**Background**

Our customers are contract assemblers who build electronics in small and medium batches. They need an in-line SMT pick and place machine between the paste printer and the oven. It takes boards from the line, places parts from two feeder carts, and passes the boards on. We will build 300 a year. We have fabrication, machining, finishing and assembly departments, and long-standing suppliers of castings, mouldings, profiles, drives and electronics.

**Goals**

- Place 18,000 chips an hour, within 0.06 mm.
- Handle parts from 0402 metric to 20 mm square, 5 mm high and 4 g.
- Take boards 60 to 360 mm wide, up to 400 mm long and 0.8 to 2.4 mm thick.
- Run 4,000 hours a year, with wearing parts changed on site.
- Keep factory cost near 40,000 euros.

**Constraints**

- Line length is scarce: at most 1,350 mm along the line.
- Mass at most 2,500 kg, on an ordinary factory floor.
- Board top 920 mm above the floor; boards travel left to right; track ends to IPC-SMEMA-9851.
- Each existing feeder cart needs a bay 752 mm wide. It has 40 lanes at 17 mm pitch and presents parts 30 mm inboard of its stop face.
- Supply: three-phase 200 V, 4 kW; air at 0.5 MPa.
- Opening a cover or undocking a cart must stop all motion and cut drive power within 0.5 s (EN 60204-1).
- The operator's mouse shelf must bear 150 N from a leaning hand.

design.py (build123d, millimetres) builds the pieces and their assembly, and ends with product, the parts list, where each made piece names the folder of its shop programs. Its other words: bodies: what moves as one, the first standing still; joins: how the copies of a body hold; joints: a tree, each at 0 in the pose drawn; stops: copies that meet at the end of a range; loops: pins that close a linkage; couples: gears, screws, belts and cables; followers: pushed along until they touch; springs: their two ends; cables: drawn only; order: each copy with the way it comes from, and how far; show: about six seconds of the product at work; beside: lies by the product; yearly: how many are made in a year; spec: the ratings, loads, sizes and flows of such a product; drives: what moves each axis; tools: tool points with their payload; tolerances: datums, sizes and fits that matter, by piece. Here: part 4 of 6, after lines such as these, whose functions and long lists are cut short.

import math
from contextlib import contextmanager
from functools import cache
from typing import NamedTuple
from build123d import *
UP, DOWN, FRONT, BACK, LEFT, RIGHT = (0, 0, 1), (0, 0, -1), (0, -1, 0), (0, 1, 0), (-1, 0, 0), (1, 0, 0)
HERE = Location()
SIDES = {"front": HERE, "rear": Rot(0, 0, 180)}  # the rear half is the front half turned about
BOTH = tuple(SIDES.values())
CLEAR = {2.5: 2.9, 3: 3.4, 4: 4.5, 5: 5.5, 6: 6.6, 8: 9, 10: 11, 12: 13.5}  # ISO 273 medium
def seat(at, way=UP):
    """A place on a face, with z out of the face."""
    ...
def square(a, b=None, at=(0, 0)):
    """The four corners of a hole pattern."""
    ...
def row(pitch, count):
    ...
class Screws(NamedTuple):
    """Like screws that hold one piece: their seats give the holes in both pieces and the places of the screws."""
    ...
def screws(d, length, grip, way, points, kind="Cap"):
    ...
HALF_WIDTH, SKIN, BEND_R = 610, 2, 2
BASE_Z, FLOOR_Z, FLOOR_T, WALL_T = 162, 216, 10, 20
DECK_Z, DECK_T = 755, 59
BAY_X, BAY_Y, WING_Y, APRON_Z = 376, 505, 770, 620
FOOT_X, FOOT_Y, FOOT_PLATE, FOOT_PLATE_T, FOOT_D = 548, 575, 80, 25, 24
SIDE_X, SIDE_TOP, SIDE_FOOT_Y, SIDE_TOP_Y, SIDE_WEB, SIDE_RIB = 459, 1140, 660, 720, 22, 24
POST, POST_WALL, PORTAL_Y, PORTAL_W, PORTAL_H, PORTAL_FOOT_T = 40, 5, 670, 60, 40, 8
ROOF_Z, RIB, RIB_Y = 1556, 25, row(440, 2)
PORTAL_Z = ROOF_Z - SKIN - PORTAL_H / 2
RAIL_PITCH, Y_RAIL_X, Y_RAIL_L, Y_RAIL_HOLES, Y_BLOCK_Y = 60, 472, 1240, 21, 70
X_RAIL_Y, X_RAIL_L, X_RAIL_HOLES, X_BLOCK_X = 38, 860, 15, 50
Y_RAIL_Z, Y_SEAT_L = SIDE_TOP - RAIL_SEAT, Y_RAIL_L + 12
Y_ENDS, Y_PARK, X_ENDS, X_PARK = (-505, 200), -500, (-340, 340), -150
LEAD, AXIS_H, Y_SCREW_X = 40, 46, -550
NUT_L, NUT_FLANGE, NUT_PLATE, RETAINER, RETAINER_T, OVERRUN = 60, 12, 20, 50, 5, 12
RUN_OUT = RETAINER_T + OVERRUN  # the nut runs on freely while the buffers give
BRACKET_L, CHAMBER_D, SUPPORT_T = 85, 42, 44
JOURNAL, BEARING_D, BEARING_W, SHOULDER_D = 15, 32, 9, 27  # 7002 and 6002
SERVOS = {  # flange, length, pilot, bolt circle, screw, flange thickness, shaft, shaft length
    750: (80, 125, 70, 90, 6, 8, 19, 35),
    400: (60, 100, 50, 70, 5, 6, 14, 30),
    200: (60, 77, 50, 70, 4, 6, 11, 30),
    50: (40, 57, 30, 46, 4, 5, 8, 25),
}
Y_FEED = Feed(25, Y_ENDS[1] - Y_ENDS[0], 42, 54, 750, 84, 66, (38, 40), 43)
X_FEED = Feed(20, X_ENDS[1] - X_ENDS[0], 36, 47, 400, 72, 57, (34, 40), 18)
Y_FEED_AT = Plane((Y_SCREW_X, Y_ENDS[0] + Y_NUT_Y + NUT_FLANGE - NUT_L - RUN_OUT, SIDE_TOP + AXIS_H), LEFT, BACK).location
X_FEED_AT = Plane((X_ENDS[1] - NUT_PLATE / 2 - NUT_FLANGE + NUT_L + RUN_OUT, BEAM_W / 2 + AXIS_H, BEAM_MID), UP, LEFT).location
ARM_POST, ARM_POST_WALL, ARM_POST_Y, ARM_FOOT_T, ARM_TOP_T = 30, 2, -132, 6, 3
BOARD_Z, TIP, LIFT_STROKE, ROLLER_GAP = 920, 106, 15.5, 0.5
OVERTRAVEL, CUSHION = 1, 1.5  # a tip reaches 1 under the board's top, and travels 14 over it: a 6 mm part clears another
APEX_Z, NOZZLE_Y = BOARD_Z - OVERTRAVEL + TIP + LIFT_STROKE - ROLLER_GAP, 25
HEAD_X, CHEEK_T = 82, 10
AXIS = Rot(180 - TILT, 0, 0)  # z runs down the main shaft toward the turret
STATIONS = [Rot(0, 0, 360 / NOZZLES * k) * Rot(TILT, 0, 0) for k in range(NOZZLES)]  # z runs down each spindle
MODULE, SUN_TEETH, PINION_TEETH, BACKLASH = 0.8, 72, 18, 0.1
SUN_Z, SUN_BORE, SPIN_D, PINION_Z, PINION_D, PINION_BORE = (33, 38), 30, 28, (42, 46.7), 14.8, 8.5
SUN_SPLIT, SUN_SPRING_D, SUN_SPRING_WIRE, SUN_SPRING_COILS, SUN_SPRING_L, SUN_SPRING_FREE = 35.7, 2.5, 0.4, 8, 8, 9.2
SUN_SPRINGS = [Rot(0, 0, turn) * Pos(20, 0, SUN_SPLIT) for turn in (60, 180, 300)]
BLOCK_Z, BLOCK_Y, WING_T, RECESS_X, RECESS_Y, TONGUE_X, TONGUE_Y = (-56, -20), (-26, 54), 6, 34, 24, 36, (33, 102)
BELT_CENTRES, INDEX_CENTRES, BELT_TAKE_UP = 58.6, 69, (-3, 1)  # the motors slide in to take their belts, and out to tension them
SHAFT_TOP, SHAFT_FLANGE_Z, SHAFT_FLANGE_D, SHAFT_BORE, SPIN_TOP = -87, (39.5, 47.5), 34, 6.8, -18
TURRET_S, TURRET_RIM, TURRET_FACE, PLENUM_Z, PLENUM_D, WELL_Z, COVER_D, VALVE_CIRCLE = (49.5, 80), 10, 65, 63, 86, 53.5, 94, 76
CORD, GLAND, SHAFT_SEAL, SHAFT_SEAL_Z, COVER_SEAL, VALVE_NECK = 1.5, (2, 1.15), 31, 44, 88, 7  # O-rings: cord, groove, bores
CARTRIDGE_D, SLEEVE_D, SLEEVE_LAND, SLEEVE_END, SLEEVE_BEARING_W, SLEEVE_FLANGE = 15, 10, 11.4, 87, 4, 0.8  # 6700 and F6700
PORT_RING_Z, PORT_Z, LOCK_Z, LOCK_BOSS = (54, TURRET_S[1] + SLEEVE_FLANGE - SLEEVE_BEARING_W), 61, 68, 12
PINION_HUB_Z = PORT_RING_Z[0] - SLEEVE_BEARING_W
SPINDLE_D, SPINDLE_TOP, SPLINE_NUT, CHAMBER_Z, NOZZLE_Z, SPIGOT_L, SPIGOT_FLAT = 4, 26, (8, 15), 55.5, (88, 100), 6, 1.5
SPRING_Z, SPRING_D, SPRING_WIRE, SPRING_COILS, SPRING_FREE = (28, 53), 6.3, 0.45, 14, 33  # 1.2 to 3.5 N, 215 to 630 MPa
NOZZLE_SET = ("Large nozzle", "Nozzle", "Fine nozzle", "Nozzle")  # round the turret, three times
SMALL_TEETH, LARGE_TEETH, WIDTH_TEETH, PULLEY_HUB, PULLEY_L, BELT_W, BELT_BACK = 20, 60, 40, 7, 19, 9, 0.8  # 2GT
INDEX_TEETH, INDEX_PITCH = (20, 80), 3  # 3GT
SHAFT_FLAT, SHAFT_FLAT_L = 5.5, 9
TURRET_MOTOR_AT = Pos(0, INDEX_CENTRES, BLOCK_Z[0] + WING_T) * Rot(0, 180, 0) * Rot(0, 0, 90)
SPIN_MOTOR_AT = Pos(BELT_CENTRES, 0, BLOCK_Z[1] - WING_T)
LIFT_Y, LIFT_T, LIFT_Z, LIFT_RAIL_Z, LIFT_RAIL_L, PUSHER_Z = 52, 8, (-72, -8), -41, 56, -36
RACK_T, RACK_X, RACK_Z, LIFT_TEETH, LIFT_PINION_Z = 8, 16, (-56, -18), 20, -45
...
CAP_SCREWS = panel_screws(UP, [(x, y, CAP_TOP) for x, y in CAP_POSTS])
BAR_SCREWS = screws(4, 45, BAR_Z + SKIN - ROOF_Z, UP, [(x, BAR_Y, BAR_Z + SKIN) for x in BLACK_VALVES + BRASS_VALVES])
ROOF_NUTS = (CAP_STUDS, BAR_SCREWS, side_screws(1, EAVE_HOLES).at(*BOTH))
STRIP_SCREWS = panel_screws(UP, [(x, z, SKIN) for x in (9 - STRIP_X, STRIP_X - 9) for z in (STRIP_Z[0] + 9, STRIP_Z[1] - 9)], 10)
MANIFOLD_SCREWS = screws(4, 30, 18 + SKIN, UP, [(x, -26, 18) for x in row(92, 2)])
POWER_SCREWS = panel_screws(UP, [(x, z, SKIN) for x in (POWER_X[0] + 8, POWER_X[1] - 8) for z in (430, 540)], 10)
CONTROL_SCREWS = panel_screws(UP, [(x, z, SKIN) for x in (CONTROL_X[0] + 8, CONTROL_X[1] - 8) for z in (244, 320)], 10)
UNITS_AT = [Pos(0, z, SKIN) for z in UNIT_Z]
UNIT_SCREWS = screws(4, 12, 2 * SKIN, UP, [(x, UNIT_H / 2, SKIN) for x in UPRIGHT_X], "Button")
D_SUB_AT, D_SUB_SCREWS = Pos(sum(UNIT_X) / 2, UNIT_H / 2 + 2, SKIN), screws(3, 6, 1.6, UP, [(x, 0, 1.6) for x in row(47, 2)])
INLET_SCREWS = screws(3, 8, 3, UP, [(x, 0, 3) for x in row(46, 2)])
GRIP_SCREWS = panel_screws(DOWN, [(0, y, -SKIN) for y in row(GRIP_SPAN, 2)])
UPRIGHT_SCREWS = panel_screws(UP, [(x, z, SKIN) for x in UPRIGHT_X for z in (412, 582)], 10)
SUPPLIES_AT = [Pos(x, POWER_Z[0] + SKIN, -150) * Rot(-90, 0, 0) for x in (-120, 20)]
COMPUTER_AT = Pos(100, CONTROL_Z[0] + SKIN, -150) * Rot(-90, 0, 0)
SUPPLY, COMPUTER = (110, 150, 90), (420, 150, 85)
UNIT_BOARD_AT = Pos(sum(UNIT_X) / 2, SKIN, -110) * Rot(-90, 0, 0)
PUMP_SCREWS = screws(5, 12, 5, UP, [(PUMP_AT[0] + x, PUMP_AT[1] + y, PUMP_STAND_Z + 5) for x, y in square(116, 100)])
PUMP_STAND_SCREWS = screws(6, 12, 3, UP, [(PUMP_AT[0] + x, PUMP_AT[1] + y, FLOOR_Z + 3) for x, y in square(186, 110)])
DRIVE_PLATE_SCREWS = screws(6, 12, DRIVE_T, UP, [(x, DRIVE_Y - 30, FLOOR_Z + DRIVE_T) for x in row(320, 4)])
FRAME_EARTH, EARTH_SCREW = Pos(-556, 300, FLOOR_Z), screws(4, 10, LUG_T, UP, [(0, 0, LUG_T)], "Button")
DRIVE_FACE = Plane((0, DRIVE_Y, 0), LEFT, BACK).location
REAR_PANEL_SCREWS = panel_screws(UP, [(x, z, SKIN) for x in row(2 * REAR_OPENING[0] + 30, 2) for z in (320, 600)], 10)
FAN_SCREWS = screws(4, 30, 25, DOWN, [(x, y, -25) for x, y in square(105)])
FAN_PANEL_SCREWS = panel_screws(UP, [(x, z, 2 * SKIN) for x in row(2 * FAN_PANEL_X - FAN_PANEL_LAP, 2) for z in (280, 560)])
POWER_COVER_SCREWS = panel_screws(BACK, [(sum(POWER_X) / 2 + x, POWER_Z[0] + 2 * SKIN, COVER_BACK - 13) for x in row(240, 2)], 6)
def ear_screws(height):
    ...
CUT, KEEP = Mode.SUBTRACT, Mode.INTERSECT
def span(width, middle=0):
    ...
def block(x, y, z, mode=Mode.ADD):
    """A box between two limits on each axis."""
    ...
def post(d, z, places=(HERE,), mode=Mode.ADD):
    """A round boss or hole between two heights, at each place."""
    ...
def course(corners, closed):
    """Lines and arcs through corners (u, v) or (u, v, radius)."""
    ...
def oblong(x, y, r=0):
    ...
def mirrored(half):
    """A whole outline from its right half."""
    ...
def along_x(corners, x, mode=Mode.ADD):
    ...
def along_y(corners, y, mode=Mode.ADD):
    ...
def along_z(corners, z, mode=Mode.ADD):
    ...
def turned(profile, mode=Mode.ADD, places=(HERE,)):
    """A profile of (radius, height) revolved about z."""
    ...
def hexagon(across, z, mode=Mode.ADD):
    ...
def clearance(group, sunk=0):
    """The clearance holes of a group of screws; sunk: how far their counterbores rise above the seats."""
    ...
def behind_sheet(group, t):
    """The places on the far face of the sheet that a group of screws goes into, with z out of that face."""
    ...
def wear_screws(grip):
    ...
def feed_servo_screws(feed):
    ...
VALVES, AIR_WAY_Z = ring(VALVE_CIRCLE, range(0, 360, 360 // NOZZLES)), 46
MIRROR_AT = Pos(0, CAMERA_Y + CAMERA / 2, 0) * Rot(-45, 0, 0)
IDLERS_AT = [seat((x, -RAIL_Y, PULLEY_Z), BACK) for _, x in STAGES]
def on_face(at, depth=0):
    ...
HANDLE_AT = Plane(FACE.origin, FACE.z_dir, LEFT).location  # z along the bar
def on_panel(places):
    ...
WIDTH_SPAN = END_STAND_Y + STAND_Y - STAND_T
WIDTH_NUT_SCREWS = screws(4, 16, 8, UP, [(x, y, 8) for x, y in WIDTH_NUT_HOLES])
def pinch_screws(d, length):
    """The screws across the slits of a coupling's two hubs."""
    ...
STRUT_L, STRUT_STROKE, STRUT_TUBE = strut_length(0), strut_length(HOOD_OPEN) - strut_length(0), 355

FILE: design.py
@cache
def make_head_camera():
    with BuildPart() as part:
        turned([(0, 3), (10, 3), (10, 0), (14, 0), (14, 8), (12.5, 8), (12.5, 36), (0, 36)])
        along_z(oblong(span(CAMERA), span(CAMERA), 2), (36, 78))
        post(3, (-5, 0), [seat(at, FRONT) for at in CAMERA_HOLES], CUT)
    return part.part


@cache
def make_mirror():
    with BuildPart() as part:
        block(span(26), span(30), (-2, 0))
    return part.part


@cache
def make_vacuum_unit():
    with BuildPart() as part:
        along_z(oblong(span(40), span(22), 2), (0, 15))
        post(10, (15, 21))
        clearance(EJECTOR_SCREWS)
    return part.part


@cache
def make_fixed_camera():
    with BuildPart() as part:
        along_z(oblong(span(92), span(56), 4), (0, 6))
        along_z(oblong(span(56), span(56), 4), (6, 60))
        turned([(0, 60), (34, 60), (34, 84), (30, 84), (14, 66), (0, 66)])
        clearance(FIXED_CAMERA_SCREWS)
    return part.part


@cache
def make_sensor():
    with BuildPart() as part:
        along_z(oblong(span(28), span(14), 1.5), (0, 10))
        clearance(SENSOR_SCREWS)
    return part.part


@cache
def make_support_pin():
    with BuildPart() as part:
        turned([(0, 0), (10, 0), (10, 10), (3, 14), (3, PIN_H - 6), (1, PIN_H), (0, PIN_H)])
    return part.part


@cache
def make_touch_screen():
    with BuildPart() as part:
        along_z(oblong(span(SCREEN[0] + 22), span(SCREEN[1] + 26), 3), (-36, 0))
        along_z(oblong(span(SCREEN[0]), span(SCREEN[1] + 64), 3), (-PANE_T, 0))
        along_z(oblong(span(SCREEN[0] - 2), span(SCREEN[1] - 2)), (-3, 0), CUT)
        post(5, (-PANE_T, 0), [(x - SCREEN_AT[0], y - SCREEN_AT[1]) for x, y in SCREEN_STUDS], CUT)
    return part.part


@cache
def make_stop_button():
    with BuildPart() as part:
        turned([(0, -46), (10, -46), (10, -14), (11, -14), (11, 1), (14, 1), (14, 10), (9, 10), (9, 14), (15, 14), (15, 27, 4), (0, 29)])
    return part.part


@cache
def make_push_button():
    with BuildPart() as part:
        turned([(0, -30), (7.5, -30), (7.5, -12), (8, -12), (8, 0), (12, 0), (12, 4), (11, 5), (9.5, 5), (9.5, 2.5), (8.8, 2.5), (8.8, 5), (0, 5.6)])
    return part.part


@cache
def make_key_selector():
    with BuildPart() as part:
        turned([(0, -40), (10, -40), (10, -14), (11, -14), (11, 0), (14, 0), (14, 5), (11, 7), (11, 13), (0, 13)])
        along_x([(-3, 13), (3, 13), (3, 20), (8, 24, 2), (8, 36, 4), (-8, 36, 4), (-8, 24, 2), (-3, 20)], span(2))
    return part.part


@cache
def make_mouse():
    with BuildPart() as part:
        along_y([(-52, 0), (52, 0), (52, 18, 10), (8, 44, 60), (-52, 30, 16)], span(62))
        along_z(oblong(span(104), span(62), 28), (0, 50), KEEP)
    return part.part


@cache
def make_tower_stub():
    with BuildPart() as part:
        turned([(5, -12), (8, -12), (8, 0), (15, 0), (15, 8), (13, 10), (13, 42), (5, 42)])
    return part.part


@cache
def make_roof_valve(brass):
    with BuildPart() as part:
        height = BAR_Z - ROOF_Z
        along_z(oblong(span(36 if brass else 32), span(BAR_W), 2), (0, height if brass else 22))
        if brass:
            block(span(14), (-BAR_W / 2, 4 - BAR_W / 2), (4, 16), CUT)
        else:
            along_z(oblong(span(26), span(22), 4), (22, height))
            post(9, (10, 19), [seat((-6, 0, 13), FRONT)])
        post(CLEAR[4], (0, height), mode=CUT)
    return part.part


@cache
def make_roof_plug():
    with BuildPart() as part:
        along_x(oblong(span(18), (0, 30), 2), span(22))
    return part.part


@cache
def make_manifold():
    with BuildPart() as part:
        along_z(oblong(span(104), (-36, 12), 2), (0, 18))
        for y in (-27, -11, 5):
            along_z(oblong(span(76), span(14, y), 1.5), (18, 40))
        along_z(oblong(span(76, -6), (12, 30), 2), (0, 30))
        post(18, (30, 62), [seat((x, 0, 16), BACK) for x in (-36, -2)])
        post(9, (40, 44), [(x, y) for x in row(56, 2) for y in (-11, 5)])
        clearance(MANIFOLD_SCREWS)
    return part.part


@cache
def make_fuse_holder():
    with BuildPart() as part:
        turned([(0, -28), (5.5, -28), (5.5, -10), (6, -10), (6, 0), (8.5, 0), (8.5, 3), (7, 3), (7, 12), (6, 13), (0, 13)])
        block(span(8), span(1.2), (11.5, 13), CUT)
    return part.part


@cache
def make_connector(d):
    with BuildPart() as part:
        r = d / 2
        turned([(0, -18), (r - 0.5, -18), (r - 0.5, -10), (r, -10), (r, 0), (r + 3, 0), (r + 3, 2), (r + 1, 2), (r + 1, 6), (r + 2.5, 6), (r + 2.5, 6 + 0.7 * d), (r + 0.5, 7 + 0.7 * d), (r + 0.5, 1.8 * d), (0.7 * r, 2.4 * d), (0, 2.4 * d)])
    return part.part


@cache
def make_inlet_connector():
    with BuildPart() as part:
        along_z(oblong(span(54), span(32), 2), (0, 3))
        along_z(oblong(span(33), span(23), 2), (-14, 34))
        clearance(INLET_SCREWS)
    return part.part


@cache
def make_isolator():
    with BuildPart() as part:
        along_z(oblong(span(72), span(72), 4), (0, 4))
        along_z(oblong(span(46), span(46), 5), (-52, 0))
        post(48, (4, 16))
        along_z(oblong(span(10), span(48), 4), (16, 32))
        clearance(ISOLATOR_SCREWS)
    return part.part


@cache
def make_air_inlet():
    with BuildPart() as part:
        turned([(4.1, -20), (7.5, -20), (7.5, -12), (8, -12), (8, 0), (7, 0), (7, 12), (4.1, 12)])
        hexagon(19, (0, 5))
        post(8.2, (0, 5), mode=CUT)
    return part.part


@cache
def make_air_unit():
    """Bracket, body with its dump valve, bowl, knob and gauge; y points down."""
    with BuildPart() as part:
        along_z(oblong(span(76), (-20, 52), 4), (0, 4))
        along_z(oblong(span(40), span(40), 3), (4, 96))
        turned([(0, 20), (18, 20), (18, 96, 10), (4, 100), (4, 110), (0, 110)], places=[seat((0, 0, 34), BACK)])
        post(30, (20, 60), [seat((0, 0, 34), FRONT)])
        post(38, (20, 34), [seat((0, 0, 34), RIGHT)])
        block(span(22), (-50, -20), (62, 90))
        post(CLEAR[4], (0, 4), AIR_UNIT_STUDS, CUT)
    return part.part


@cache
def make_d_sub():
    with BuildPart() as part:
        along_z(oblong(span(53), span(12.5), 1), (0, 1.6))
        along_z(oblong(span(39), span(10), 2), (-10, 0))
        for grow, mode in ((0, Mode.ADD), (-0.8, CUT)):
            along_z(mirrored([(18 + grow, -4.2 - grow, 1.5), (19.6 + grow, 4.2 + grow, 1.5)]), (1.6, 7), mode)
        clearance(D_SUB_SCREWS)
    return part.part


@cache
def make_grip():
    with BuildPart() as part:
        half = GRIP_SPAN / 2
        sweep(Plane((0, -half, 0)) * Face(Wire.make_circle(4)), Plane.YZ * Wire(course([(-half, 0), (-half, 32, 9), (half, 32, 9), (half, 0)], False)))
        post(4, (0, 8), [(0, -half), (0, half)], CUT)
    return part.part


@cache
def make_gear(width, height, depth):
    """A drive or switch unit with two ears, cooling ribs on its side and a terminal strip in front."""
    with BuildPart() as part:
        block(span(min(width, 30)), span(height + 24), (0, 3))
        block(span(width), span(height), (0, depth - 12))
        block(span(width / 2), span(0.8 * height), (depth - 12, depth))
        with Locations(*[(width / 2, 0, z) for z in range(12, depth - 30, 16)]):
            Box(8, height, 6, mode=CUT)
        clearance(ear_screws(height))
    return part.part


@cache
def make_fan():
    with BuildPart() as part:
        along_z(oblong(span(FAN), span(FAN), 6), (-25, 0))
        post(FAN - 4, (-22, 0), mode=CUT)
        with PolarLocations(36, 7):
            with Locations(Pos(0, 0, -12) * Rot(35, 0, 0)):
                Box(40, 24, 1.5)
        post(42, (-25, -3))
        clearance(FAN_SCREWS)
    return part.part


@cache
def make_vacuum_pump():
    with BuildPart() as part:
        along_z(oblong(span(132), span(120), 6), (0, 5))
        block(span(70), span(110), (5, 30))
        turned([(0, -85), (58, -85), (58, 50), (66, 50), (66, 80), (58, 92), (24, 96), (0, 96)], places=[seat((0, 0, 80), FRONT)])
        post(16, (130, 165), [(30, -66)])
        clearance(PUMP_SCREWS.at(Pos(-PUMP_AT[0], -PUMP_AT[1], -PUMP_STAND_Z)))
    return part.part


@cache
def make_cart_plug():
    with BuildPart() as part:
        along_z(oblong(span(40), span(20), 3), (-110, -50))
        turned([(0, 0), (5, 0), (9, -50), (0, -50)])
    return part.part


# ---------------------------------------------------------------- Copies, bodies, joins and the order of assembly
PLACES, BODIES, JOINS, BENCHES = {}, {"frame": []}, [], [[]]
JOINTS, STOPS, COUPLES, FOLLOWERS, SPRINGS, LOOPS, DRIVES, TOOLS = ([] for _ in range(8))
FLIP = Rot(180, 0, 0)
CHASSIS_EARTH = WALL * Pos(-50, POWER_Z[0] + SKIN, -60) * Rot(-90, 0, 0)
HOOD_EARTH, PORTAL_EARTH = Pos(-330, -745, ROOF_Z - SKIN) * FLIP, Pos(-330, -PORTAL_Y - 8, PORTAL_Z - PORTAL_H / 2) * FLIP


def point(frame, at=(0, 0, 0)):
    return [round(v, 4) for v in (frame * Pos(*at)).position]


def heading(frame, way=UP):
    return [round(v, 6) for v in (frame * Pos(*way)).position - frame.position]


def copy(name, at, body="frame", **joins):
    """Notes a copy, with its joins (press=other, weld=[others], ...), and gives its name."""
    PLACES.setdefault(name, []).append(at)
    label = f"{name}-{len(PLACES[name])}"
    BODIES.setdefault(body, []).append(label)
    JOINS.extend([label, other, kind] for kind, others in joins.items() for other in ([others] if isinstance(others, str) else others))
    return label


def step(copies, way, travel):
    """travel: a distance along way, or several moves."""
    how = {"path": travel} if isinstance(travel, list) else {"from": list(way), "travel": travel}
    BENCHES[-1].append({"put": list(copies), **how})
    return copies


def put_all(name, places, way=UP, travel=30, body="frame", **joins):
    """Copies that come from way, which is given in the piece's own axes."""
    labels, lots = [copy(name, at, body, **joins) for at in places], {}
    for label, at in zip(labels, places):
        lots.setdefault(tuple(heading(at, way)), []).append(label)
    for way, lot in lots.items():
        step(lot, way, travel)
    return labels


def put(name, at=HERE, way=UP, travel=30, body="frame", **joins):
    return put_all(name, [at], way, travel, body, **joins)[0]


def fasten(group, *frames, body="frame", travel=None):
    return put_all(f"{group.kind} screw M{group.d}x{group.length}", group.at(*frames or [HERE]).seats, UP, travel or group.length + 1, body)


def set_screw(at, radius, body, d=3, length=4):
    """A set screw on the +x side of a hub, with its tip at the given radius."""
    return fasten(Screws("Set", d, length, 0, [at * seat((radius + length, 0, 0), RIGHT)]), body=body, travel=length + 7)


@contextmanager
def bench(name, way, travel):
    """What is put inside is built aside, and then comes in as one."""
    BENCHES.append([])
    yield
    steps = BENCHES.pop()
    BENCHES[-1].append({"group": name, "steps": steps})
    step([f"@{name}"], way, travel)


def joint(name, kind, on, frame, ends=None, way=UP, **words):
    """A joint that moves the body of the same name."""
    JOINTS.append({"name": name, "type": kind, "on": on, "moves": name, "at": point(frame), "axis": heading(frame, way), **({"range": list(ends)} if ends else {}), **words})


def stop(name, at, *between):
    STOPS.append({"joint": name, "at": at, "between": list(between)})


def drive(name, by, rated, peak, speed, **words):
    DRIVES.append({"joint": name, "by": list(by), "rated": rated, "peak": peak, "speed": speed, **words})


def bearing(size, at, way, travel, inner, outer, shaft=(), housing=()):
    """Both rings, on their bodies; shaft and housing name what they are pressed on or in."""
    rings = [copy(f"Bearing {size} inner ring", at, inner, press=shaft), copy(f"Bearing {size} outer ring", at, outer, press=housing)]
    return step(rings, heading(at, way), travel)


def motor(name, at, on, body, mount, travel=45):
    parts = step([copy(f"{name} case", at, on), copy(f"{name} rotor", at, body)], heading(at, DOWN), travel)
    fasten(mount, at, body=on)
    joint(body, "hinge", on, at)
    return parts


def sliding_motor(watts, at, on, body):
    """A head motor on its slots."""
    mount = servo_screws(watts, 16)
    parts = motor(f"Servo {watts} W", at, on, body, mount)
    put_all("Nut M4", behind_sheet(mount.at(at), WING_T), UP, 6, on)
    return parts


def dowel(places, host, body, name=f"Dowel {DOWEL_D}x{DOWEL_L}"):
    """Dowels whose middles lie at the places."""
    return put_all(name, [at * Pos(0, 0, -DOWEL_L / 2) for at in places], UP, DOWEL_L + 6, body, press=host)


def pulley(name, at, body, radius, way=UP, travel=30):
    label = put(name, at, way, travel, body)
    set_screw(at * Pos(0, 0, PULLEY_HUB / 2), radius, body)
    return label


def slip_on(name, at, body):
    label = copy(name, at, body)
    BENCHES[-1].append({"put": [label], "in_place": "wound"})
    return label


def belt(name, at, body, follows, leads, wheels):
    label = slip_on(name, at, body)
    COUPLES.append({"follows": follows, "drive": leads, "between": list(wheels), "belt": label})


def board(name, at, holes, host, thickness, body="frame"):
    put_all(f"Standoff M3x{STANDOFF_H + thickness}", [at * Pos(x, y, -thickness) for x, y in holes], UP, 10, body, press=host)
    put(name, at * Pos(0, 0, STANDOFF_H), UP, 20, body)
    fasten(board_screws(holes), at, body=body)


def sensor(name, at, body="frame"):
    put(name, at, UP, 15, body)
    fasten(SENSOR_SCREWS, at, body=body)


def clinch(group, sheet, *frames, t=SKIN, body="frame"):
    put_all(f"Clinch nut M{group.d}", behind_sheet(group.at(*frames or [HERE]), t), UP, 4, body, press=sheet)


def bolt_through(group, at):
    fasten(group, at)
    put_all(f"Nut M{group.d}", behind_sheet(group.at(at), SKIN), UP, 6)


def chain_end(at, body, through=0):
    put("Chain end", at, UP, 10, body)
    fasten(chain_screws(through), at, body=body)


def earth_screw(at, body="frame"):
    """An earth wire's own screw, on a masked seat."""
    put("Earth lug", at, body=body)
    fasten(EARTH_SCREW, at, body=body)


def earth(at, host, body="frame"):
    """A stud of its own for an earth wire, masked from paint."""
    put("Weld stud", at, UP, 12, body, weld=host)
    put("Earth lug", at * Pos(0, 0, STUD_BASE), UP, 12, body)
    put("Nylon nut M4", at * Pos(0, 0, STUD_BASE + LUG_T), UP, 12, body)


def in_panel(name, places, thread, body="frame", t=SKIN):
    """Units that pass through a sheet and are held by a ring nut behind it."""
    put_all(name, places, UP, 50, body)
    put_all(f"Ring nut M{thread}", [at * Pos(0, 0, -t) * FLIP for at in places], UP, 48, body)


def build_base():
    floor = put("Floor plate")
    earth_screw(FRAME_EARTH)
    sills = put_all("Sill", BOTH, FRONT, weld=floor)
    walls = put_all("Side wall", BOTH, RIGHT, weld=[floor, *sills])
    ends = [put(name, side * WALL, BACK, 550, weld=[floor, *walls]) for name, side in zip(("Front wall", "Rear wall"), BOTH)]
    deck = put("Deck", HERE, UP, 70, weld=walls + ends)
    for side, end in zip(BOTH, ends):
        put_all("Apron", [side * Pos(s * (BAY_X + WALL_T / 2), 0, 0) for s in (-1, 1)], FRONT, 280, weld=[deck, end])
    feet = [Pos(*at) for at in square(2 * FOOT_X, 2 * FOOT_Y)]
    put_all("Foot plate", [at * Pos(0, 0, FLOOR_Z - FLOOR_T) for at in feet], DOWN, 50, weld=floor)
    for k, at in enumerate(feet):
        with bench(f"foot {k + 1}", DOWN, 60):
            put("Levelling foot", at)
            put("Nut M24", at * Pos(0, 0, FLOOR_Z - FLOOR_T - FOOT_PLATE_T) * FLIP, DOWN, 60)
    first, second = ([side * at * Pos(0, 0, -FRAME_DOWEL[1] / 2) for side in BOTH] for at in FRAME_DOWELS)
    put_all("Frame dowel", first, press=deck)
    put_all("Side frame", BOTH)
    fasten(SIDE_FRAME_BOLTS, *BOTH, travel=240)
    put_all("Y rail", [side * Y_RAIL_AT for side in BOTH])
    fasten(Y_RAIL_SCREWS.at(Y_RAIL_AT), *BOTH)
    put_all("Frame dowel", second, DOWN, 240, press=deck)
    return deck


def build_table(deck):
    posts = [Pos(*at) for at in TABLE_POSTS]
    put_all("Ball bush", [at * Pos(0, 0, DECK_Z - BUSH_L) for at in posts], UP, 40, glue=deck)  # with retaining compound
    cylinder = step([copy("Table actuator body", Pos(0, 0, DECK_Z)), copy("Table actuator rod", Pos(0, 0, DECK_Z), "table")], UP, 30)
    fasten(TABLE_CYLINDER_SCREWS)
    put_all("Table post", [at * Pos(0, 0, TABLE_Z) for at in posts], UP, 90, "table")
    table = put("Support table", body="table")
    fasten(TABLE_SCREWS, body="table")
    put_all("Support pin", [Pos(x, y, TABLE_Z + TABLE[2]) for x, y in TABLE_PINS], body="table", magnet=table)
    joint("table", "slide", "frame", Pos(0, 0, TABLE_Z), (0, TABLE_STROKE))
    for at in (0, TABLE_STROKE):
        stop("table", at, *cylinder)
    drive("table", cylinder, 400, 400, 100)

def build_rail(name, side, body):
    rail = put("Conveyor rail", side, body=body)
    for z, way in ((CLAMP_WINDOW[0] - CLAMP_BUSH[1], DOWN), (CLAMP_WINDOW[1], UP)):
        put_all("Clamp bush", [side * Pos(x, y, z) for x, y in CLAMP_GUIDES], way, 40, body, press=rail)
    for k, (first, second) in enumerate(STAGES):
        wheel, idler, at, kind = f"{name} belt {k + 1}", f"{name} idler {k + 1}", side * BELT_MOTORS_AT[k], "Middle" if k == 1 else "End"
        drive(wheel, motor("Belt stepper", at, body, wheel, BELT_MOTOR_SCREWS), 0.3, 0.3, 1800)
        driver = put("Drive pulley", at * Pos(0, 0, RAIL_T), body=wheel)
        set_screw(at * Pos(0, 0, RAIL_T + 8.5), 2, wheel)
        with bench(idler, heading(at), 20):
            put("Idler pin", side * IDLERS_AT[k], body=body)
            follower = put("Idler", side * IDLERS_AT[k], DOWN, 15, idler)
        joint(idler, "hinge", body, side * IDLERS_AT[k])
        put(f"{kind} belt guide", side * BELT_GUIDES_AT[k], body=body)
        fasten(BELT_GUIDE_SCREWS, side * BELT_GUIDES_AT[k], body=body)
        belt(f"{kind} belt", at * Pos(0, 0, RAIL_T + 2) * Rot(0, 0, 180 * (second < first)), body, idler, wheel, (follower, driver))
    clamp = f"{name} clamp"
    for at in CLAMPS_AT:
        cylinder = step([copy("Clamp cylinder body", side * at, body), copy("Clamp cylinder rod", side * at, clamp)], heading(side, FRONT), 30)
        fasten(CLAMP_SCREWS, side * at, body=body)
    for (x, y), arm in zip(CLAMP_GUIDES, put_all("Clamp arm", [side * at for at in ARMS_AT], BACK, 50, clamp)):
        put("Clamp pin", side * Pos(x, y, ARM_Z + (ARM_T - CLAMP_PIN[1]) / 2), UP, 70, clamp, press=arm)
    fasten(ARM_SCREWS.at(*ARMS_AT), side, body=clamp)
    put("Clamp blade", side, BACK, 20, clamp)
    fasten(BLADE_SCREWS.at(*ARMS_AT), side, body=clamp)
    joint(clamp, "slide", body, side * Pos(0, -CLAMP_Y, CLAMP_Z[1]), (0, CLAMP_STROKE))
    for at in (0, CLAMP_STROKE):
        stop(clamp, at, *cylinder)
    drive(clamp, cylinder, 460, 460, 50)  # both cylinders at 0.5 MPa, less their return springs
    put("Top lip", side, body=body)
    fasten(LIP_SCREWS, side, body=body)


def build_stopper():
    parts = step([copy("Stopper body", STOPPER_AT), copy("Stopper rod", STOPPER_AT, "stopper")], BACK, 20)
    fasten(STOPPER_SCREWS, STOPPER_AT)
    joint("stopper", "slide", "frame", STOPPER_AT * Pos(0, 0, STOPPER_H), (0, STOPPER_STROKE))
    for at in (0, STOPPER_STROKE):
        stop("stopper", at, *parts)
    drive("stopper", parts, 32, 32, 100)  # at 0.5 MPa, less its return spring


def stop_collar(at, travel):
    label = put("Stop collar", at, UP, travel)
    set_screw(at * Pos(0, 0, 5), ROD_D / 2, "frame", 5, 6)
    return label


def build_conveyor():
    travel, rods, screw_z = BOARD[1] - LEAST_WIDTH, STAND_X + ROD_AT[0], WIDTH_SCREW_AT[1]
    names, axes = ("width screw left", "width screw right"), [seat((s * (STAND_X + WIDTH_SCREW_AT[0]), -STAND_Y + STAND_T / 2, screw_z), BACK) for s in (-1, 1)]
    stands, sliders, collars, wheels = put_all("Conveyor stand", STANDS_AT[:2]), [], [], []
    fasten(STAND_BOLTS, *STANDS_AT[:2])
    for s, at, axis, name, stand in zip((-1, 1), SLIDERS_AT, axes, names, stands):
        rod_at, slider_y = seat((s * rods, 0, ROD_AT[1]), BACK), STAND_Y - STAND_T / 2
        put("Guide rod", rod_at * Pos(0, 0, -STAND_Y - STAND_T / 2), UP, 30)
        collars.append(stop_collar(rod_at * Pos(0, 0, slider_y - travel - 10), 460))
        rings = bearing("F608", axis * Pos(0, 0, BEARING_LIP) * FLIP, DOWN, 10, name, "frame", housing=stand)
        with bench(f"slider {len(sliders) + 1}", BACK, 100):
            sliders.append(put("Conveyor slider", at, body="width"))
            bush = put("Ball bush", rod_at * Pos(0, 0, slider_y), UP, 40, "width", glue=sliders[-1])
            unit = step([copy("Width screw", axis, name, press=rings[0]), copy("Width nut", axis * Pos(0, 0, 2 * STAND_Y), "width")], BACK, 480)
            fasten(WIDTH_NUT_SCREWS, axis * Pos(0, 0, 2 * STAND_Y), body="width")
        COUPLES.append({"follows": name, "drive": "width", "ratio": -360 / 5, "between": unit, "unit": True})
        collars.append(stop_collar(rod_at * Pos(0, 0, slider_y + BUSH_L), 50))
        with bench(f"end stand {len(sliders)}", BACK, 60):
            end = put("Conveyor stand", STANDS_AT[1 + len(sliders)])
            bearing("F608", axis * Pos(0, 0, WIDTH_SPAN - BEARING_LIP), DOWN, 10, name, "frame", unit[0], end)
            if s > 0:
                sensor("Photo sensor", STANDS_AT[3] * WIDTH_SENSOR_AT)
        wheels.append(pulley("Width pulley", axis * Pos(0, 0, WIDTH_SPAN + 22), name, 3.5, travel=40))
    fasten(STAND_BOLTS, *STANDS_AT[2:])
    fasten(screws(6, 12, 0, UP, [(ROD_AT[0], 0, ROD_AT[1] + ROD_D / 2 + 12)], "Set"), *STANDS_AT)
    belt("Width belt", axes[0] * Pos(0, 0, WIDTH_SPAN + 35), "frame", *names, wheels)
    with bench("tensioner", BACK, 20):
        put("Tensioner bracket")
        put("Cam follower", seat((TENSIONER_X, TENSIONER_Y, TENSIONER_Z), FRONT), UP, 20)
        put("Nut M6", seat((TENSIONER_X, TENSIONER_Y + 5, TENSIONER_Z), BACK), UP, 14)
    fasten(TENSIONER_SCREWS)
    coupling_at = axes[1] * Pos(0, 0, WIDTH_SPAN + 43) * Rot(0, 0, 180)
    coupling = put("Width coupling", coupling_at, UP, 20, names[1], clamp=unit[0])
    with bench("width drive", BACK, 30):
        put("Width bracket")
        parts = step([copy("Width stepper case", WIDTH_MOTOR_AT), copy("Width stepper rotor", WIDTH_MOTOR_AT, names[1], clamp=coupling)], BACK, 30)
        fasten(WIDTH_MOTOR_SCREWS, WIDTH_MOTOR_AT)
    fasten(WIDTH_BRACKET_SCREWS)
    fasten(pinch_screws(*WIDTH_COUPLING), coupling_at, body=names[1], travel=20)
    joint("width", "slide", "frame", Pos(0, STAND_Y, ROD_AT[1]), (-travel, 0), BACK)
    for name, axis in zip(names, axes):
        joint(name, "hinge", "frame", axis)
    stop("width", -travel, bush, collars[2])
    stop("width", 0, bush, collars[3])
    drive("width", parts, 1300, 1300, 30)
    for (name, side), body in zip(SIDES.items(), ("frame", "width")):
        with bench(f"{name} rail", None, [[0, 0, 58], heading(side, (0, 70, 0)), [2 * RAIL_X + 20, 0, 0]]):
            build_rail(name, side, body)
            if name == "front":
                put_all("Sensor plate", SENSOR_PLATES_AT)
                fasten(SENSOR_PLATE_SCREWS, *SENSOR_PLATES_AT)
                for at in BOARD_SENSORS_AT:
                    sensor("Photo sensor", at)
                build_stopper()
        fasten(RAIL_SCREWS, side, body=body)
    for at, stand in zip(BINS_AT, ("Conveyor stand-2", "Conveyor stand-3")):
        with bench(f"bin on {stand}", heading(at, FRONT), 30):
            put_all("Magnet", [at * place for place in BIN_MAGNETS], UP, 10, glue=put("Reject bin", at), magnet=stand)


def build_feed(axis, feed, at, on, name, shift):
    """The ball screw and servo that move the body called name; shift: how far its nut stands from the fixed end of its travel."""
    body, far = f"{name} screw", at * support_at(feed)
    with bench(f"{name} bracket", heading(at, BACK), 30):
        put(f"{axis} motor bracket", at, body=on)
        for z in (-2 * BEARING_W, -BEARING_W):
            bearing("7002", at * Pos(0, 0, z), UP, 25, body, on)
        put("Retainer", at, body=on)
        fasten(RETAINER_SCREWS, at, body=on)
    fasten(bracket_bolts(feed), at, body=on, travel=110)
    nut_at = at * Pos(0, 0, RUN_OUT + NUT_L - NUT_FLANGE + shift)
    screw, nut = step([copy(f"{axis} ball screw", at, body), copy(f"{axis} ball nut", nut_at, name)], heading(at), shift + 150)
    fasten(nut_screws(feed), nut_at, body=name)
    put("Lock nut", at * Pos(0, 0, -2 * BEARING_W) * FLIP, UP, 80, body)
    coupling_at = at * Pos(0, 0, -33) * Rot(0, 180, 0)
    coupling = put(f"{axis} coupling", coupling_at, UP, 60, body, clamp=screw)
    parts = motor(f"Servo {feed.watts} W", at * Pos(0, 0, -BRACKET_L), on, body, feed_servo_screws(feed))
    JOINS.append([coupling, parts[1], "clamp"])
    fasten(pinch_screws(*feed.coupling), coupling_at, body=body, travel=50)
    with bench(f"{name} support", heading(at), 40):
        put("Screw support", far, body=on)
        bearing("6002", far * Pos(0, 0, -BEARING_W), UP, 15, body, on, shaft=screw)
        put("Retainer", far, body=on)
        fasten(RETAINER_SCREWS, far, body=on)
    fasten(SUPPORT_BOLTS, far, body=on)
    joint(name, "slide", on, nut_at, (-shift, feed.stroke - shift))
    COUPLES.append({"follows": body, "drive": name, "ratio": -360 / LEAD, "between": [screw, nut], "unit": True})
    force = round(0.9 * feed.watts / (2 * math.pi * 50) * 2000 * math.pi / LEAD)  # at 3000 rpm
    drive(name, parts, force, 3 * force, 50 * LEAD)


def build_station(name, k, at, rotor, sun):
    """A cartridge of sleeve, bearings, pinion and ball spline. It goes in from outside, and is pulled out again when its set screw is undone."""
    turret, (sleeve, spindle, cushion) = f"{name} turret", (f"{name} {part} {k + 1}" for part in ("sleeve", "spindle", "tip"))
    with bench(spindle, heading(at), 60):
        tube = put("Spindle sleeve", at, body=sleeve)
        bearing("F6700", at * Pos(0, 0, PORT_RING_Z[1] + SLEEVE_BEARING_W) * FLIP, UP, 42, sleeve, turret, tube, rotor)
        put("Port ring", at, DOWN, 38, turret)
        bearing("6700", at * Pos(0, 0, PINION_HUB_Z), DOWN, 14, sleeve, turret, tube, rotor)
        pinion = put("Spin pinion", at, DOWN, 10, sleeve, press=tube)  # pressed on until it preloads both bearings
        nut, shaft = step([copy("Spline nut", at, sleeve, glue=tube), copy("Spindle", at, spindle)], heading(at), 62)  # with retaining compound
        spring = put("Spindle spring", at * Pos(0, 0, SPRING_Z[0]), DOWN, 28, spindle)
        cap = put("Spindle cap", at, DOWN, 8, spindle, glue=shaft)
    set_screw(at * Pos(0, 0, LOCK_Z) * Rot(0, 0, -90), CARTRIDGE_D / 2 - 0.5, turret)
    kind = NOZZLE_SET[k % len(NOZZLE_SET)]
    nozzle = step([copy(kind, at, spindle, clamp=shaft), copy(f"{kind} tip", at, cushion)], heading(at), 8)
    joint(sleeve, "hinge", turret, at)
    joint(spindle, "slide", sleeve, at * Pos(0, 0, SLEEVE_END - SPLINE_NUT[1] / 2), (0, LIFT_STROKE))
    joint(cushion, "slide", spindle, at * Pos(0, 0, NOZZLE_Z[1]), (-CUSHION, 0))
    COUPLES.append({"follows": sleeve, "drive": f"{name} spin", "ratio": -SUN_TEETH / PINION_TEETH, "between": [pinion, sun]})
    SPRINGS.append({"copy": spring, "from": [spindle, point(at, (0, 0, SPRING_Z[0]))], "to": [sleeve, point(at, (0, 0, SPRING_Z[1]))]})
    stop(spindle, 0, shaft, nut)
    stop(spindle, LIFT_STROKE, cap, tube)
    for end in (-CUSHION, 0):
        stop(cushion, end, *nozzle)
    if k == 0:
        TOOLS.append({"on": nozzle[1], "at": point(at, (0, 0, TIP)), "payload_kg": 0.005})
    return cap


def build_rotor(name, axis, sun):
    turret = f"{name} turret"
    slip_on("Shaft seal", axis * Pos(0, 0, SHAFT_SEAL_Z), turret)
    rotor = put("Turret", axis, UP, 40, turret)
    fasten(TURRET_SCREWS, axis, body=turret)
    put("Cover seal", axis * Pos(0, 0, TURRET_FACE - GLAND[1] / 2), UP, 5, turret)
    put("Plenum cover", axis, UP, 10, turret)
    put_all("Nozzle valve", [axis * Pos(x, y, TURRET_FACE + SKIN) for x, y in VALVES], UP, 12, turret)
    return [build_station(name, k, axis * station, rotor, sun) for k, station in enumerate(STATIONS)]


def build_turret(name, head, on):
    axis, turret, spin = head * AXIS, f"{name} turret", f"{name} spin"
    joint(turret, "hinge", on, axis)
    joint(spin, "hinge", turret, axis)
    holder = put("Head block", axis, body=on)
    bearing("7002", axis * Pos(0, 0, BLOCK_Z[1] - 4 - BEARING_W), DOWN, 40, turret, on)
    put("Outer spacer", axis * Pos(0, 0, TOP_BEARING_Z + BEARING_W), DOWN, 30, on)
    put("Bearing spacer", axis * Pos(0, 0, TOP_BEARING_Z + BEARING_W), DOWN, 30, turret)
    bearing("7002", axis * Pos(0, 0, TOP_BEARING_Z), DOWN, 15, turret, on)
    put("Retainer", axis * HEAD_RETAINER_AT, body=on)
    fasten(RETAINER_SCREWS, axis * HEAD_RETAINER_AT, body=on)
    turret_motor = sliding_motor(200, axis * TURRET_MOTOR_AT, on, f"{turret} motor")
    spin_motor = sliding_motor(50, axis * SPIN_MOTOR_AT, on, f"{spin} motor")
    with bench(f"{name} shaft", heading(axis), 80):
        shaft = put("Main shaft", axis, body=turret)
        bearing("6802", axis * Pos(0, 0, SUN_Z[1] - 5), DOWN, 130, turret, spin)
        put("Long spacer", axis * Pos(0, 0, SPIN_TOP + 5), DOWN, 125, turret)
        with bench(f"{name} sun", heading(axis, DOWN), 130):
            hub = put("Spin sleeve", axis, body=spin)
            put("Scissor gear", axis, UP, 10, spin)
            put_all("Scissor spring", [axis * at * seat((0, -SUN_SPRING_L / 2, 0), BACK) for at in SUN_SPRINGS], FRONT, 6, spin)
            sun = put("Sun gear", axis, UP, 10, spin, press=hub)
        bearing("6802", axis * Pos(0, 0, SPIN_TOP), DOWN, 80, turret, spin)
        large = pulley("Spin pulley", axis * Pos(0, 0, SPIN_TOP), spin, SPIN_D / 2, DOWN, 95)
        small_at = axis * Pos(BELT_CENTRES, 0, SPIN_TOP)
        small = put("Small pulley", small_at, UP, 20, f"{spin} motor")  # goes in with the shaft, hanging in its belt
        belt("Head belt", axis * Pos(0, 0, SPIN_TOP + 13), on, f"{spin} motor", spin, (small, large))
        put("Short spacer", axis * Pos(0, 0, BLOCK_Z[1] - 4), DOWN, 75, turret)
        spindles = build_rotor(name, axis, sun)
    set_screw(small_at * Pos(0, 0, PULLEY_HUB / 2), 3.5, f"{spin} motor")
    put("Lock nut", axis * Pos(0, 0, TOP_BEARING_Z) * FLIP, UP, 35, turret)
    large_at = axis * Pos(0, 0, SHAFT_TOP + 1)
    large = pulley("Turret pulley", large_at, turret, SHAFT_FLAT, DOWN, 25)
    JOINS.append([large, shaft, "clamp"])
    fasten(PULLEY_PINCH, large_at, body=turret, travel=25)
    small = pulley("Index pulley", axis * TURRET_MOTOR_AT * Pos(0, 0, 10), f"{turret} motor", SERVOS[200][6] / 2 - 0.5, travel=22)
    belt("Index belt", axis * Pos(0, 0, SHAFT_TOP + 14) * Rot(0, 0, 90), on, f"{turret} motor", turret, (small, large))
    put("Rotary fitting", axis * Pos(0, 0, SHAFT_TOP) * FLIP, UP, 12, turret)  # its upper half stands still with the hose; drawn as one piece
    ratio, index = LARGE_TEETH / SMALL_TEETH, INDEX_TEETH[1] / INDEX_TEETH[0]
    drive(turret, turret_motor, 0.64 * index, 1.91 * index, 1500)  # a step in 40 ms asks 3.5 N m, 2.5 as the mean of a cycle, and 90 N of the belt
    drive(spin, spin_motor, 0.48, 1.43, 18000 / ratio, **{"with": turret})
    return holder, spindles


def build_lift(name, head, on, spindles):
    lift, rail = f"{name} lift", head * LIFT_RAIL_AT
    with bench(lift, heading(head, BACK), 80):
        plate = put("Lift plate", head, body=on)
        put("Lift rail", rail, body=on)
        fasten(LIFT_RAIL_SCREWS, rail, body=on)
        sensor("Home sensor", head * LIFT_SENSOR_AT, on)
        put("Head camera", head * FIDUCIAL_AT, BACK, body=on)
        fasten(FIDUCIAL_SCREWS, head * FIDUCIAL_AT, body=on)
        slider = put("Lift block", rail * Pos(PUSHER_Z - LIFT_RAIL_Z, 0, 0), RIGHT, 45, lift)
        pins = put_all("Dowel 3x16", [head * at for at in LIFT_STOPS], DOWN, 20, on, press=plate)
        parts = motor("Servo 50 W", head * LIFT_MOTOR_AT, on, f"{lift} motor", servo_screws(50, 12))
        pinion = put("Lift pinion", head * LIFT_MOTOR_AT, UP, 20, f"{lift} motor")
        set_screw(head * LIFT_MOTOR_AT * Pos(0, 0, 13.5), 3.5, f"{lift} motor")
        rack = put("Lift rack", head, FRONT, 20, lift)
        fasten(RACK_SCREWS, head, body=lift)
        arm_at = head * seat((0, RACK_Y, ROLLER_Z), FRONT)
        arm = put("Roller arm", arm_at, UP, 12, lift, press=rack)
        roller = put("Lift roller", arm_at * Pos(0, 0, RACK_Y - 1.5), UP, 6, lift, press=arm)  # only its inner ring is pressed on; both rings are drawn as one
    fasten(LIFT_PLATE_SCREWS, head, body=on)
    joint(lift, "slide", on, rail, (0, LIFT_STROKE), LEFT)
    COUPLES.append({"follows": f"{lift} motor", "drive": lift, "ratio": 360 / (math.pi * MODULE * LIFT_TEETH), "between": [pinion, rack]})
    for at, pin in zip((0, LIFT_STROKE), pins):
        stop(lift, at, slider, pin)
    drive(lift, parts, 20, 60, 1000)
    FOLLOWERS.extend({"joint": f"{name} spindle {k + 1}", "between": [spindle, roller], "toward": -1} for k, spindle in enumerate(spindles))


def build_optics(name, head, on):
    with bench(f"{name} cameras", heading(head, FRONT), 150):
        plate = put("Camera plate", head, body=on)
        put("Head camera", head * PART_CAMERA_AT, BACK, body=on)
        fasten(CAMERA_SCREWS, head * PART_CAMERA_AT, body=on)
        for kind, places in SERVO_PLUGS.items():
            in_panel(f"Servo {kind} plug", [head * at for at in places], 12, on, CAMERA_T)
        holder = put("Mirror block", head, BACK, body=on)
        fasten(MIRROR_SCREWS, head, body=on)
        put("Mirror", head * MIRROR_AT, UP, 5, on, glue=holder)
        with bench(f"{name} blow-off", DOWN, 60):
            put("Blow arm", head, body=on)
            put("Blow cylinder", head * BLOW_AT, DOWN, 12, on)
            put("Ring nut M6", head * BLOW_AT * Pos(0, 0, BLOW_ARM_T), UP, 10, on)
        fasten(BLOW_ARM_SCREWS, head, body=on)
        put("Vacuum unit", head * EJECTOR_AT, body=on)
        fasten(EJECTOR_SCREWS, head * EJECTOR_AT, body=on)
        board("Head board", head * HEAD_BOARD_AT, HEAD_BOARD_HOLES, plate, CAMERA_T, on)
    fasten(CAMERA_PLATE_SCREWS, head, body=on)


def gantry_frames(side):
    """The middle of the beam, and the apex of its head."""
    return side * Pos(0, Y_PARK, 0), side * Pos(X_PARK, Y_PARK + NOZZLE_Y, APEX_Z)


def cable_way(name, at, way, travel, body, end_at, t):
    """A shelf or arm, with the end of its drag chain."""
    with bench(f"{name} {len(PLACES.get(name, [])) + 1}", heading(at, way), travel):
        clinch(chain_screws(), put(name, at, body=body), at * end_at, t=t, body=body)
        chain_end(at * end_at, body)


def build_gantry(name, side):
    (gantry, head), beam, carriage = gantry_frames(side), f"{name} Y", f"{name} X"
    for y in (Y_BLOCK_Y, -Y_BLOCK_Y):
        put_all("Y block", [gantry * Pos(x, y, Y_RAIL_Z) * Rot(0, 0, 90) for x in (-Y_RAIL_X, Y_RAIL_X)], LEFT, 260, beam)
    for at in SADDLES_AT:
        dowel([gantry * at * BEAM_DOWEL], put("Saddle", gantry * at, body=beam), beam)
    fasten(Y_BLOCK_SCREWS.at(*SADDLES_AT), gantry, body=beam)
    put_all("Gantry buffer", [gantry * at * GANTRY_BUFFER_AT for at in SADDLES_AT], UP, 14, beam)
    with bench(f"{name} gantry", UP, 320):
        put("Beam", gantry, body=beam)
        put_all("X rail", [gantry * at for at in X_RAILS_AT], body=beam)
        fasten(X_RAIL_SCREWS.at(*X_RAILS_AT), gantry, body=beam)
        for x in (X_BLOCK_X, -X_BLOCK_X):
            put_all("X block", [gantry * at * Pos(X_PARK + x, 0, 0) for at in X_RAILS_AT], LEFT, 400, carriage)
        with bench(f"{name} carriage", DOWN, 160):
            put("Carriage", head, body=carriage)
            striker = put("X nut plate", head, body=carriage)
            fasten(X_NUT_PLATE_SCREWS, head, body=carriage)
        fasten(X_BLOCK_SCREWS, head, body=carriage)
        with bench(f"{name} head", DOWN, 30):
            holder, spindles = build_turret(name, head, carriage)
            dowel([head * AXIS * at for at, _ in BLOCK_DOWELS], holder, carriage)
            dowel([head * AXIS * at for _, at in BLOCK_DOWELS], holder, carriage, "Diamond pin")
            for x, way, at in zip((-2 * HEAD_X - CHEEK_T, 0), (LEFT, RIGHT), HEAD_DOWELS):
                dowel([head * at], put("Head cheek", head * Pos(x, 0, 0), way, body=carriage), carriage)
            for group in BLOCK_SCREWS:
                fasten(group, head * AXIS, body=carriage)
            build_lift(name, head, carriage, spindles)
            build_optics(name, head, carriage)
        fasten(HEAD_SCREWS, head, body=carriage)
        for at in X_LIMITS_AT:
            sensor("Home sensor", gantry * at, beam)
        sensor("Gantry sensor", gantry * GANTRY_SENSOR_AT, beam)
    fasten(BEAM_BOLTS.at(*SADDLES_AT), gantry, body=beam)
    for saddle, at, end in zip(SADDLES_AT, X_BUFFERS_AT, X_ENDS):
        stop(carriage, X_PARK - end, striker, put("Gantry buffer", gantry * saddle * at, UP, 14, beam))
    build_feed("X", X_FEED, gantry * X_FEED_AT, beam, carriage, X_ENDS[1] - X_PARK)
    for at in Y_LIMITS_AT:
        sensor("Photo sensor", side * at)
    put("Y nut plate", gantry, BACK, body=beam)
    fasten(Y_NUT_PLATE_SCREWS, gantry, body=beam)
    build_feed("Y", Y_FEED, side * Y_FEED_AT, "frame", beam, Y_PARK - Y_ENDS[0])
    put("Chain trough", gantry, body=beam)
    fasten(TROUGH_SCREW, gantry, body=beam)
    chain_end(gantry * BEAM_END_AT, beam, SKIN)
    earth_screw(gantry * BEAM_EARTH, beam)
    earth_screw(head * CARRIAGE_EARTH, carriage)
    with bench(f"{name} cable arm", heading(head, FRONT), 160):
        column = put("Arm post", head, body=carriage)
        put("Arm foot", head, DOWN, body=carriage, weld=column)
        clinch(chain_screws(), put("X cable arm", head, body=carriage, weld=column), head * X_ARM_END_AT, t=ARM_TOP_T, body=carriage)
        chain_end(head * X_ARM_END_AT, carriage)
    fasten(X_ARM_SCREWS, head, body=carriage)


def build_cable_ways(name, side):
    gantry, beam = gantry_frames(side)[0], f"{name} Y"
    cable_way("Cable shelf", side, LEFT, 120, "frame", SHELF_END_AT, SKIN)
    fasten(SHELF_SCREWS, side)
    cable_way("Y cable arm", gantry, UP, 30, beam, Y_ARM_END_AT, 3)
    fasten(Y_ARM_SCREWS, gantry, body=beam)

def build_dock(side):
    put("Fixed camera", side * FIXED_CAMERA_AT, FRONT, 60)
    fasten(FIXED_CAMERA_SCREWS.at(FIXED_CAMERA_AT), side)
    for name, places, bolts in (("Cart guide", GUIDES_AT, GUIDE_BOLTS), ("Cart stop", STOPS_AT, STOP_BOLTS), ("Member post", MEMBER_POSTS_AT, MEMBER_POST_BOLTS)):
        put_all(name, [side * at for at in places])
        fasten(bolts.at(*places), side)
    put_all("Cart clamp", [side * at * CART_CLAMP_AT for at in STOPS_AT])
    fasten(CART_CLAMP_SCREWS.at(CART_CLAMP_AT).at(*STOPS_AT), side)
    put("Cross member", side, FRONT, 80)
    fasten(MEMBER_SCREWS.at(*MEMBER_POSTS_AT), side)
    with bench(f"cart switch {len(PLACES['Cross member'])}", UP, 30):
        put("Switch post", side)
        sensor("Safety switch", side * CART_SWITCH_AT)
    fasten(SWITCH_POST_SCREWS, side)
    put_all("Wear plate", [side * at for at in WEAR_PLATES_AT])
    for name in ("Left floor guide", "Right floor guide"):
        put(name, side, FRONT, 80)
    fasten(wear_screws(WEAR_PLATE[2]), side * WEAR_PLATES_AT[1])
    fasten(wear_screws(2 * WEAR_PLATE[2]).at(*WEAR_PLATES_AT[::2]), side)


def hang(name, places, height):
    put_all(name, places)
    fasten(ear_screws(height), *places)


def fit_panel(fuses, small, large, grips):
    for name, places, thread in (("Fuse holder", fuses, 12), ("Small connector", small, 12), ("Large connector", large, 22)):
        in_panel(name, [WALL * at for at in on_panel(places)], thread)
    put_all("Grip", [WALL * at for at in on_panel(grips)])
    fasten(GRIP_SCREWS.at(*on_panel(grips)), WALL)


def build_bay():
    with bench("pump stand", None, [[0, 0, 36], [0, -260, 0]]):
        clinch(PUMP_SCREWS, put("Pump stand"), t=3)
    fasten(PUMP_STAND_SCREWS, travel=50)
    put("Vacuum pump", Pos(*PUMP_AT, PUMP_STAND_Z), FRONT, 260)
    fasten(PUMP_SCREWS)
    with bench("drive plate", None, [[0, 0, 8], [0, 600, 0]]):
        put("Drive plate")
        for name, places in GEAR_AT.items():
            hang(name, [DRIVE_FACE * Pos(*at) for at in places], GEAR[name][1])
    fasten(DRIVE_PLATE_SCREWS, travel=140)
    rear = SIDES["rear"] * WALL
    with bench("rear panel", BACK, 300):
        clinch(FAN_PANEL_SCREWS, put("Rear panel", rear), rear)
    fasten(REAR_PANEL_SCREWS, rear)
    with bench("fan panel", BACK, 360):
        fans = [rear * Pos(*at, SKIN) for at in FANS]
        clinch(FAN_SCREWS, put("Fan panel", rear * Pos(0, 0, SKIN)), *fans)
        put_all("Fan", fans, DOWN)
        fasten(FAN_SCREWS, *fans)
    fasten(FAN_PANEL_SCREWS, rear)
    with bench("control chassis", None, [[0, -100, 0], [0, 0, 8], [0, -280, 0]]):
        clinch(ear_screws(COMPUTER[1]), put("Control chassis", WALL), WALL * COMPUTER_AT)
        fit_panel(CONTROL_FUSES, CONTROL_SMALL, CONTROL_LARGE, CONTROL_GRIPS)
        hang("Motion computer", [WALL * COMPUTER_AT], COMPUTER[1])
    fasten(CONTROL_SCREWS, WALL)
    with bench("power chassis", FRONT, 290):
        tray = put("Power chassis", WALL)
        clinch(ear_screws(SUPPLY[1]), tray, *[WALL * at for at in SUPPLIES_AT])
        earth(CHASSIS_EARTH, tray)
        clinch(POWER_COVER_SCREWS, tray, WALL)
        fit_panel(MAINS_FUSES, POWER_SMALL, POWER_LARGE[1:], POWER_GRIPS)
        in_panel("Branch fuse holder", [WALL * at for at in on_panel(BRANCH_FUSES)], 12)
        in_panel("Mains connector", [WALL * at for at in on_panel(POWER_LARGE[:1])], 22)
        put("Inlet connector", WALL * on_panel([POWER_INLET])[0])
        bolt_through(INLET_SCREWS, WALL * on_panel([POWER_INLET])[0])
        hang("Power supply", [WALL * at for at in SUPPLIES_AT], SUPPLY[1])
        cover = put("Power cover", WALL, BACK, 230)
        fasten(POWER_COVER_SCREWS, WALL)
        put_all("Cover grommet", [WALL * Pos(*at, COVER_BACK) * FLIP for at in COVER_WAYS], UP, 8, snap=cover)
    fasten(POWER_SCREWS, WALL)
    put_all("Rack upright", [WALL * Pos(x - UPRIGHT_X[0], 0, 0) for x in UPRIGHT_X])
    fasten(UPRIGHT_SCREWS, WALL)
    for k, at in enumerate(UNITS_AT):
        with bench(f"unit {k + 1}", FRONT, 220):
            tray = put("Unit chassis", WALL * at)
            board("I/O board", WALL * at * UNIT_BOARD_AT, IO_BOARD_HOLES, tray, SKIN)
            put("D-sub socket", WALL * at * D_SUB_AT)
            bolt_through(D_SUB_SCREWS, WALL * at * D_SUB_AT)
        fasten(UNIT_SCREWS, WALL * at)
    for side in BOTH:
        wall = side * WALL
        strip = put("I/O strip", wall)
        fasten(STRIP_SCREWS, wall)
        for at in on_panel(IO_BOARDS):
            board("I/O board", wall * at, IO_BOARD_HOLES, strip, SKIN)
        put_all("Valve manifold", [wall * at for at in on_panel(MANIFOLDS)])
        fasten(MANIFOLD_SCREWS.at(*on_panel(MANIFOLDS)), wall)


def build_portal(name, side):
    with bench(f"{name} portal", UP, 30):
        top = put("Portal beam", side)
        posts = [side * at * Rot(0, 0, turn) for at, turn in zip(PORTAL_FEET, (180, 0))]
        for at, column in zip(PORTAL_FEET, posts):
            put("Portal foot", side * at, DOWN, weld=put("Portal post", column, DOWN, weld=top))
        earth(side * PORTAL_EARTH, top)
        put_all("Hood buffer", [at * seat((-POST / 2, 0, HOOD_REST[1] - SIDE_TOP), LEFT) for at in posts])
    for at, inward in zip(PORTAL_FEET, (60, -60)):
        put_all("Cap screw M8x25", PORTAL_BOLTS.at(side * at).seats, UP, [[0, 0, 30], heading(side, (inward, 0, 0)), heading(side, (0, -200, 0))])
    put_all("Portal buffer", [side * at * PORTAL_BUFFER_AT for at in PORTAL_FEET], FRONT, 250)
    fasten(PORTAL_BUFFER_SCREW.at(*PORTAL_FEET), side)
    sensor("Safety switch", side * HOOD_SWITCH_AT)


def build_roof():
    with bench("roof", UP, 50):
        roof = put("Roof")
        put_all("Roof rib", [Pos(0, y - RIB / 2, 0) for y in RIB_Y], DOWN, weld=roof)
        for group in ROOF_NUTS:
            clinch(group, roof)
        in_panel("Tower stub", [Pos(*TOWER_AT, ROOF_Z)], 16)
    fasten(ROOF_SCREWS, *BOTH)
    for name, places in (("Black valve", BLACK_VALVES), ("Brass valve", BRASS_VALVES)):
        put_all(name, [Pos(x, BAR_Y, ROOF_Z) for x in places])
    bar = put("Roof bar")
    fasten(BAR_SCREWS)
    put("Roof plug", Pos(ROOF_PLUG_X, BAR_Y, BAR_Z + SKIN), rests=bar)
    put_all("Cap post", [Pos(*at, ROOF_Z) for at in CAP_POSTS])
    put("Roof cap", way=LEFT, travel=[[0, 0, 18], [-280, 0, 0]])
    fasten(CAP_SCREWS)


def build_hood(name, side):
    hood, face = f"{name} hood", side * FACE.location
    for s, hand in ((-1, "left"), (1, "right")):
        rod, tube, inward = f"{name} {hand} strut", f"{name} {hand} strut tube", (-s, 0, 0)
        at = side * Plane((s * STRUT_X, *STRUT_FOOT), (s, 0, 0), (0, STRUT_HEAD[0] - STRUT_FOOT[0], STRUT_HEAD[1] - STRUT_FOOT[1])).location
        strut = step([copy("Gas spring rod", at, rod), copy("Gas spring tube", at, tube)], heading(side, inward), 70)
        put("Strut pin", side * seat((s * SIDE_X, *STRUT_FOOT), inward), UP, 60)
        joint(rod, "hinge", "frame", at, None, RIGHT)
        joint(tube, "slide", rod, at, (0, STRUT_STROKE))
        LOOPS.append({"between": [tube, hood], "at": point(at, (0, 0, STRUT_L)), "axis": list(RIGHT)})
    with bench(hood, heading(side, FRONT), 260):
        skin = put("Hood", side, body=hood)
        cheeks = [put("Hood cheek", side * Pos(x, 0, 0), BACK, 240, hood, weld=skin) for x in (HOOD_CHEEK_T - 2 * HOOD_X, 0)]
        put_all("Weld stud", [side * on_face(at, SKIN) * FLIP for at in PANE_STUDS + SCREEN_STUDS], body=hood, weld=skin)
        clinch(HINGE_HOOD_SCREWS.at(*HINGES_AT), skin, side, body=hood)
        earth(side * HOOD_EARTH, skin, hood)
        put("Window", face * Pos(0, 0, -SKIN - STUD_BASE), DOWN, body=hood)
        put("Touch screen", side * on_face(SCREEN_AT, SKIN + STUD_BASE), DOWN, body=hood)
        put_all("Nylon nut M4", [side * on_face(at, SKIN + STUD_BASE + PANE_T) * FLIP for at in PANE_STUDS + SCREEN_STUDS], UP, 10, hood)
        put("Handle bar", side * HANDLE_AT, RIGHT, body=hood)
        fasten(HANDLE_SCREWS, side, body=hood)
    for at in HINGES_AT:
        step([copy("Hinge fixed leaf", side * at), copy("Hinge moving leaf", side * at, hood)], UP, 20)
        fasten(HINGE_FIXED_SCREWS, side * at)
        fasten(HINGE_HOOD_SCREWS, side * at, body=hood)
    for s in (-1, 1):
        put("Strut pin", side * seat((s * (HOOD_X - HOOD_CHEEK_T), *STRUT_HEAD), (-s, 0, 0)), UP, [heading(side, (-90 * s, 0, 0)), [0, 0, -400]], hood)
    joint(hood, "hinge", "frame", side * Pos(0, HINGE_Y, ROOF_Z + HINGE_R), (0, HOOD_OPEN), LEFT, holds_by=strut)
    stop(hood, 0, cheeks[1], f"Hood buffer-{len(PLACES['Hood cheek'])}")
    stop(hood, HOOD_OPEN, *strut)


def fit_supply(side, shell):
    at = side * on_cabinet(AIR_UNIT_AT, True)
    put_all("Weld stud", [at * Pos(*stud) for stud in AIR_UNIT_STUDS], weld=shell)
    earth(side * on_cabinet(CABINET_EARTH_AT, True), shell)
    clinch(ISOLATOR_SCREWS, shell, side * on_cabinet(ISOLATOR_AT))
    in_panel("Mains connector", [side * on_cabinet(MAINS_AT)], 22)
    in_panel("Air inlet", [side * on_cabinet(AIR_INLET_AT)], 16)
    put("Isolator", side * on_cabinet(ISOLATOR_AT), UP, 60)
    fasten(ISOLATOR_SCREWS, side * on_cabinet(ISOLATOR_AT))
    put("Air unit", at * Pos(0, 0, STUD_BASE))
    put_all("Nylon nut M4", [at * Pos(*stud, STUD_BASE + 4) for stud in AIR_UNIT_STUDS], UP, 10)
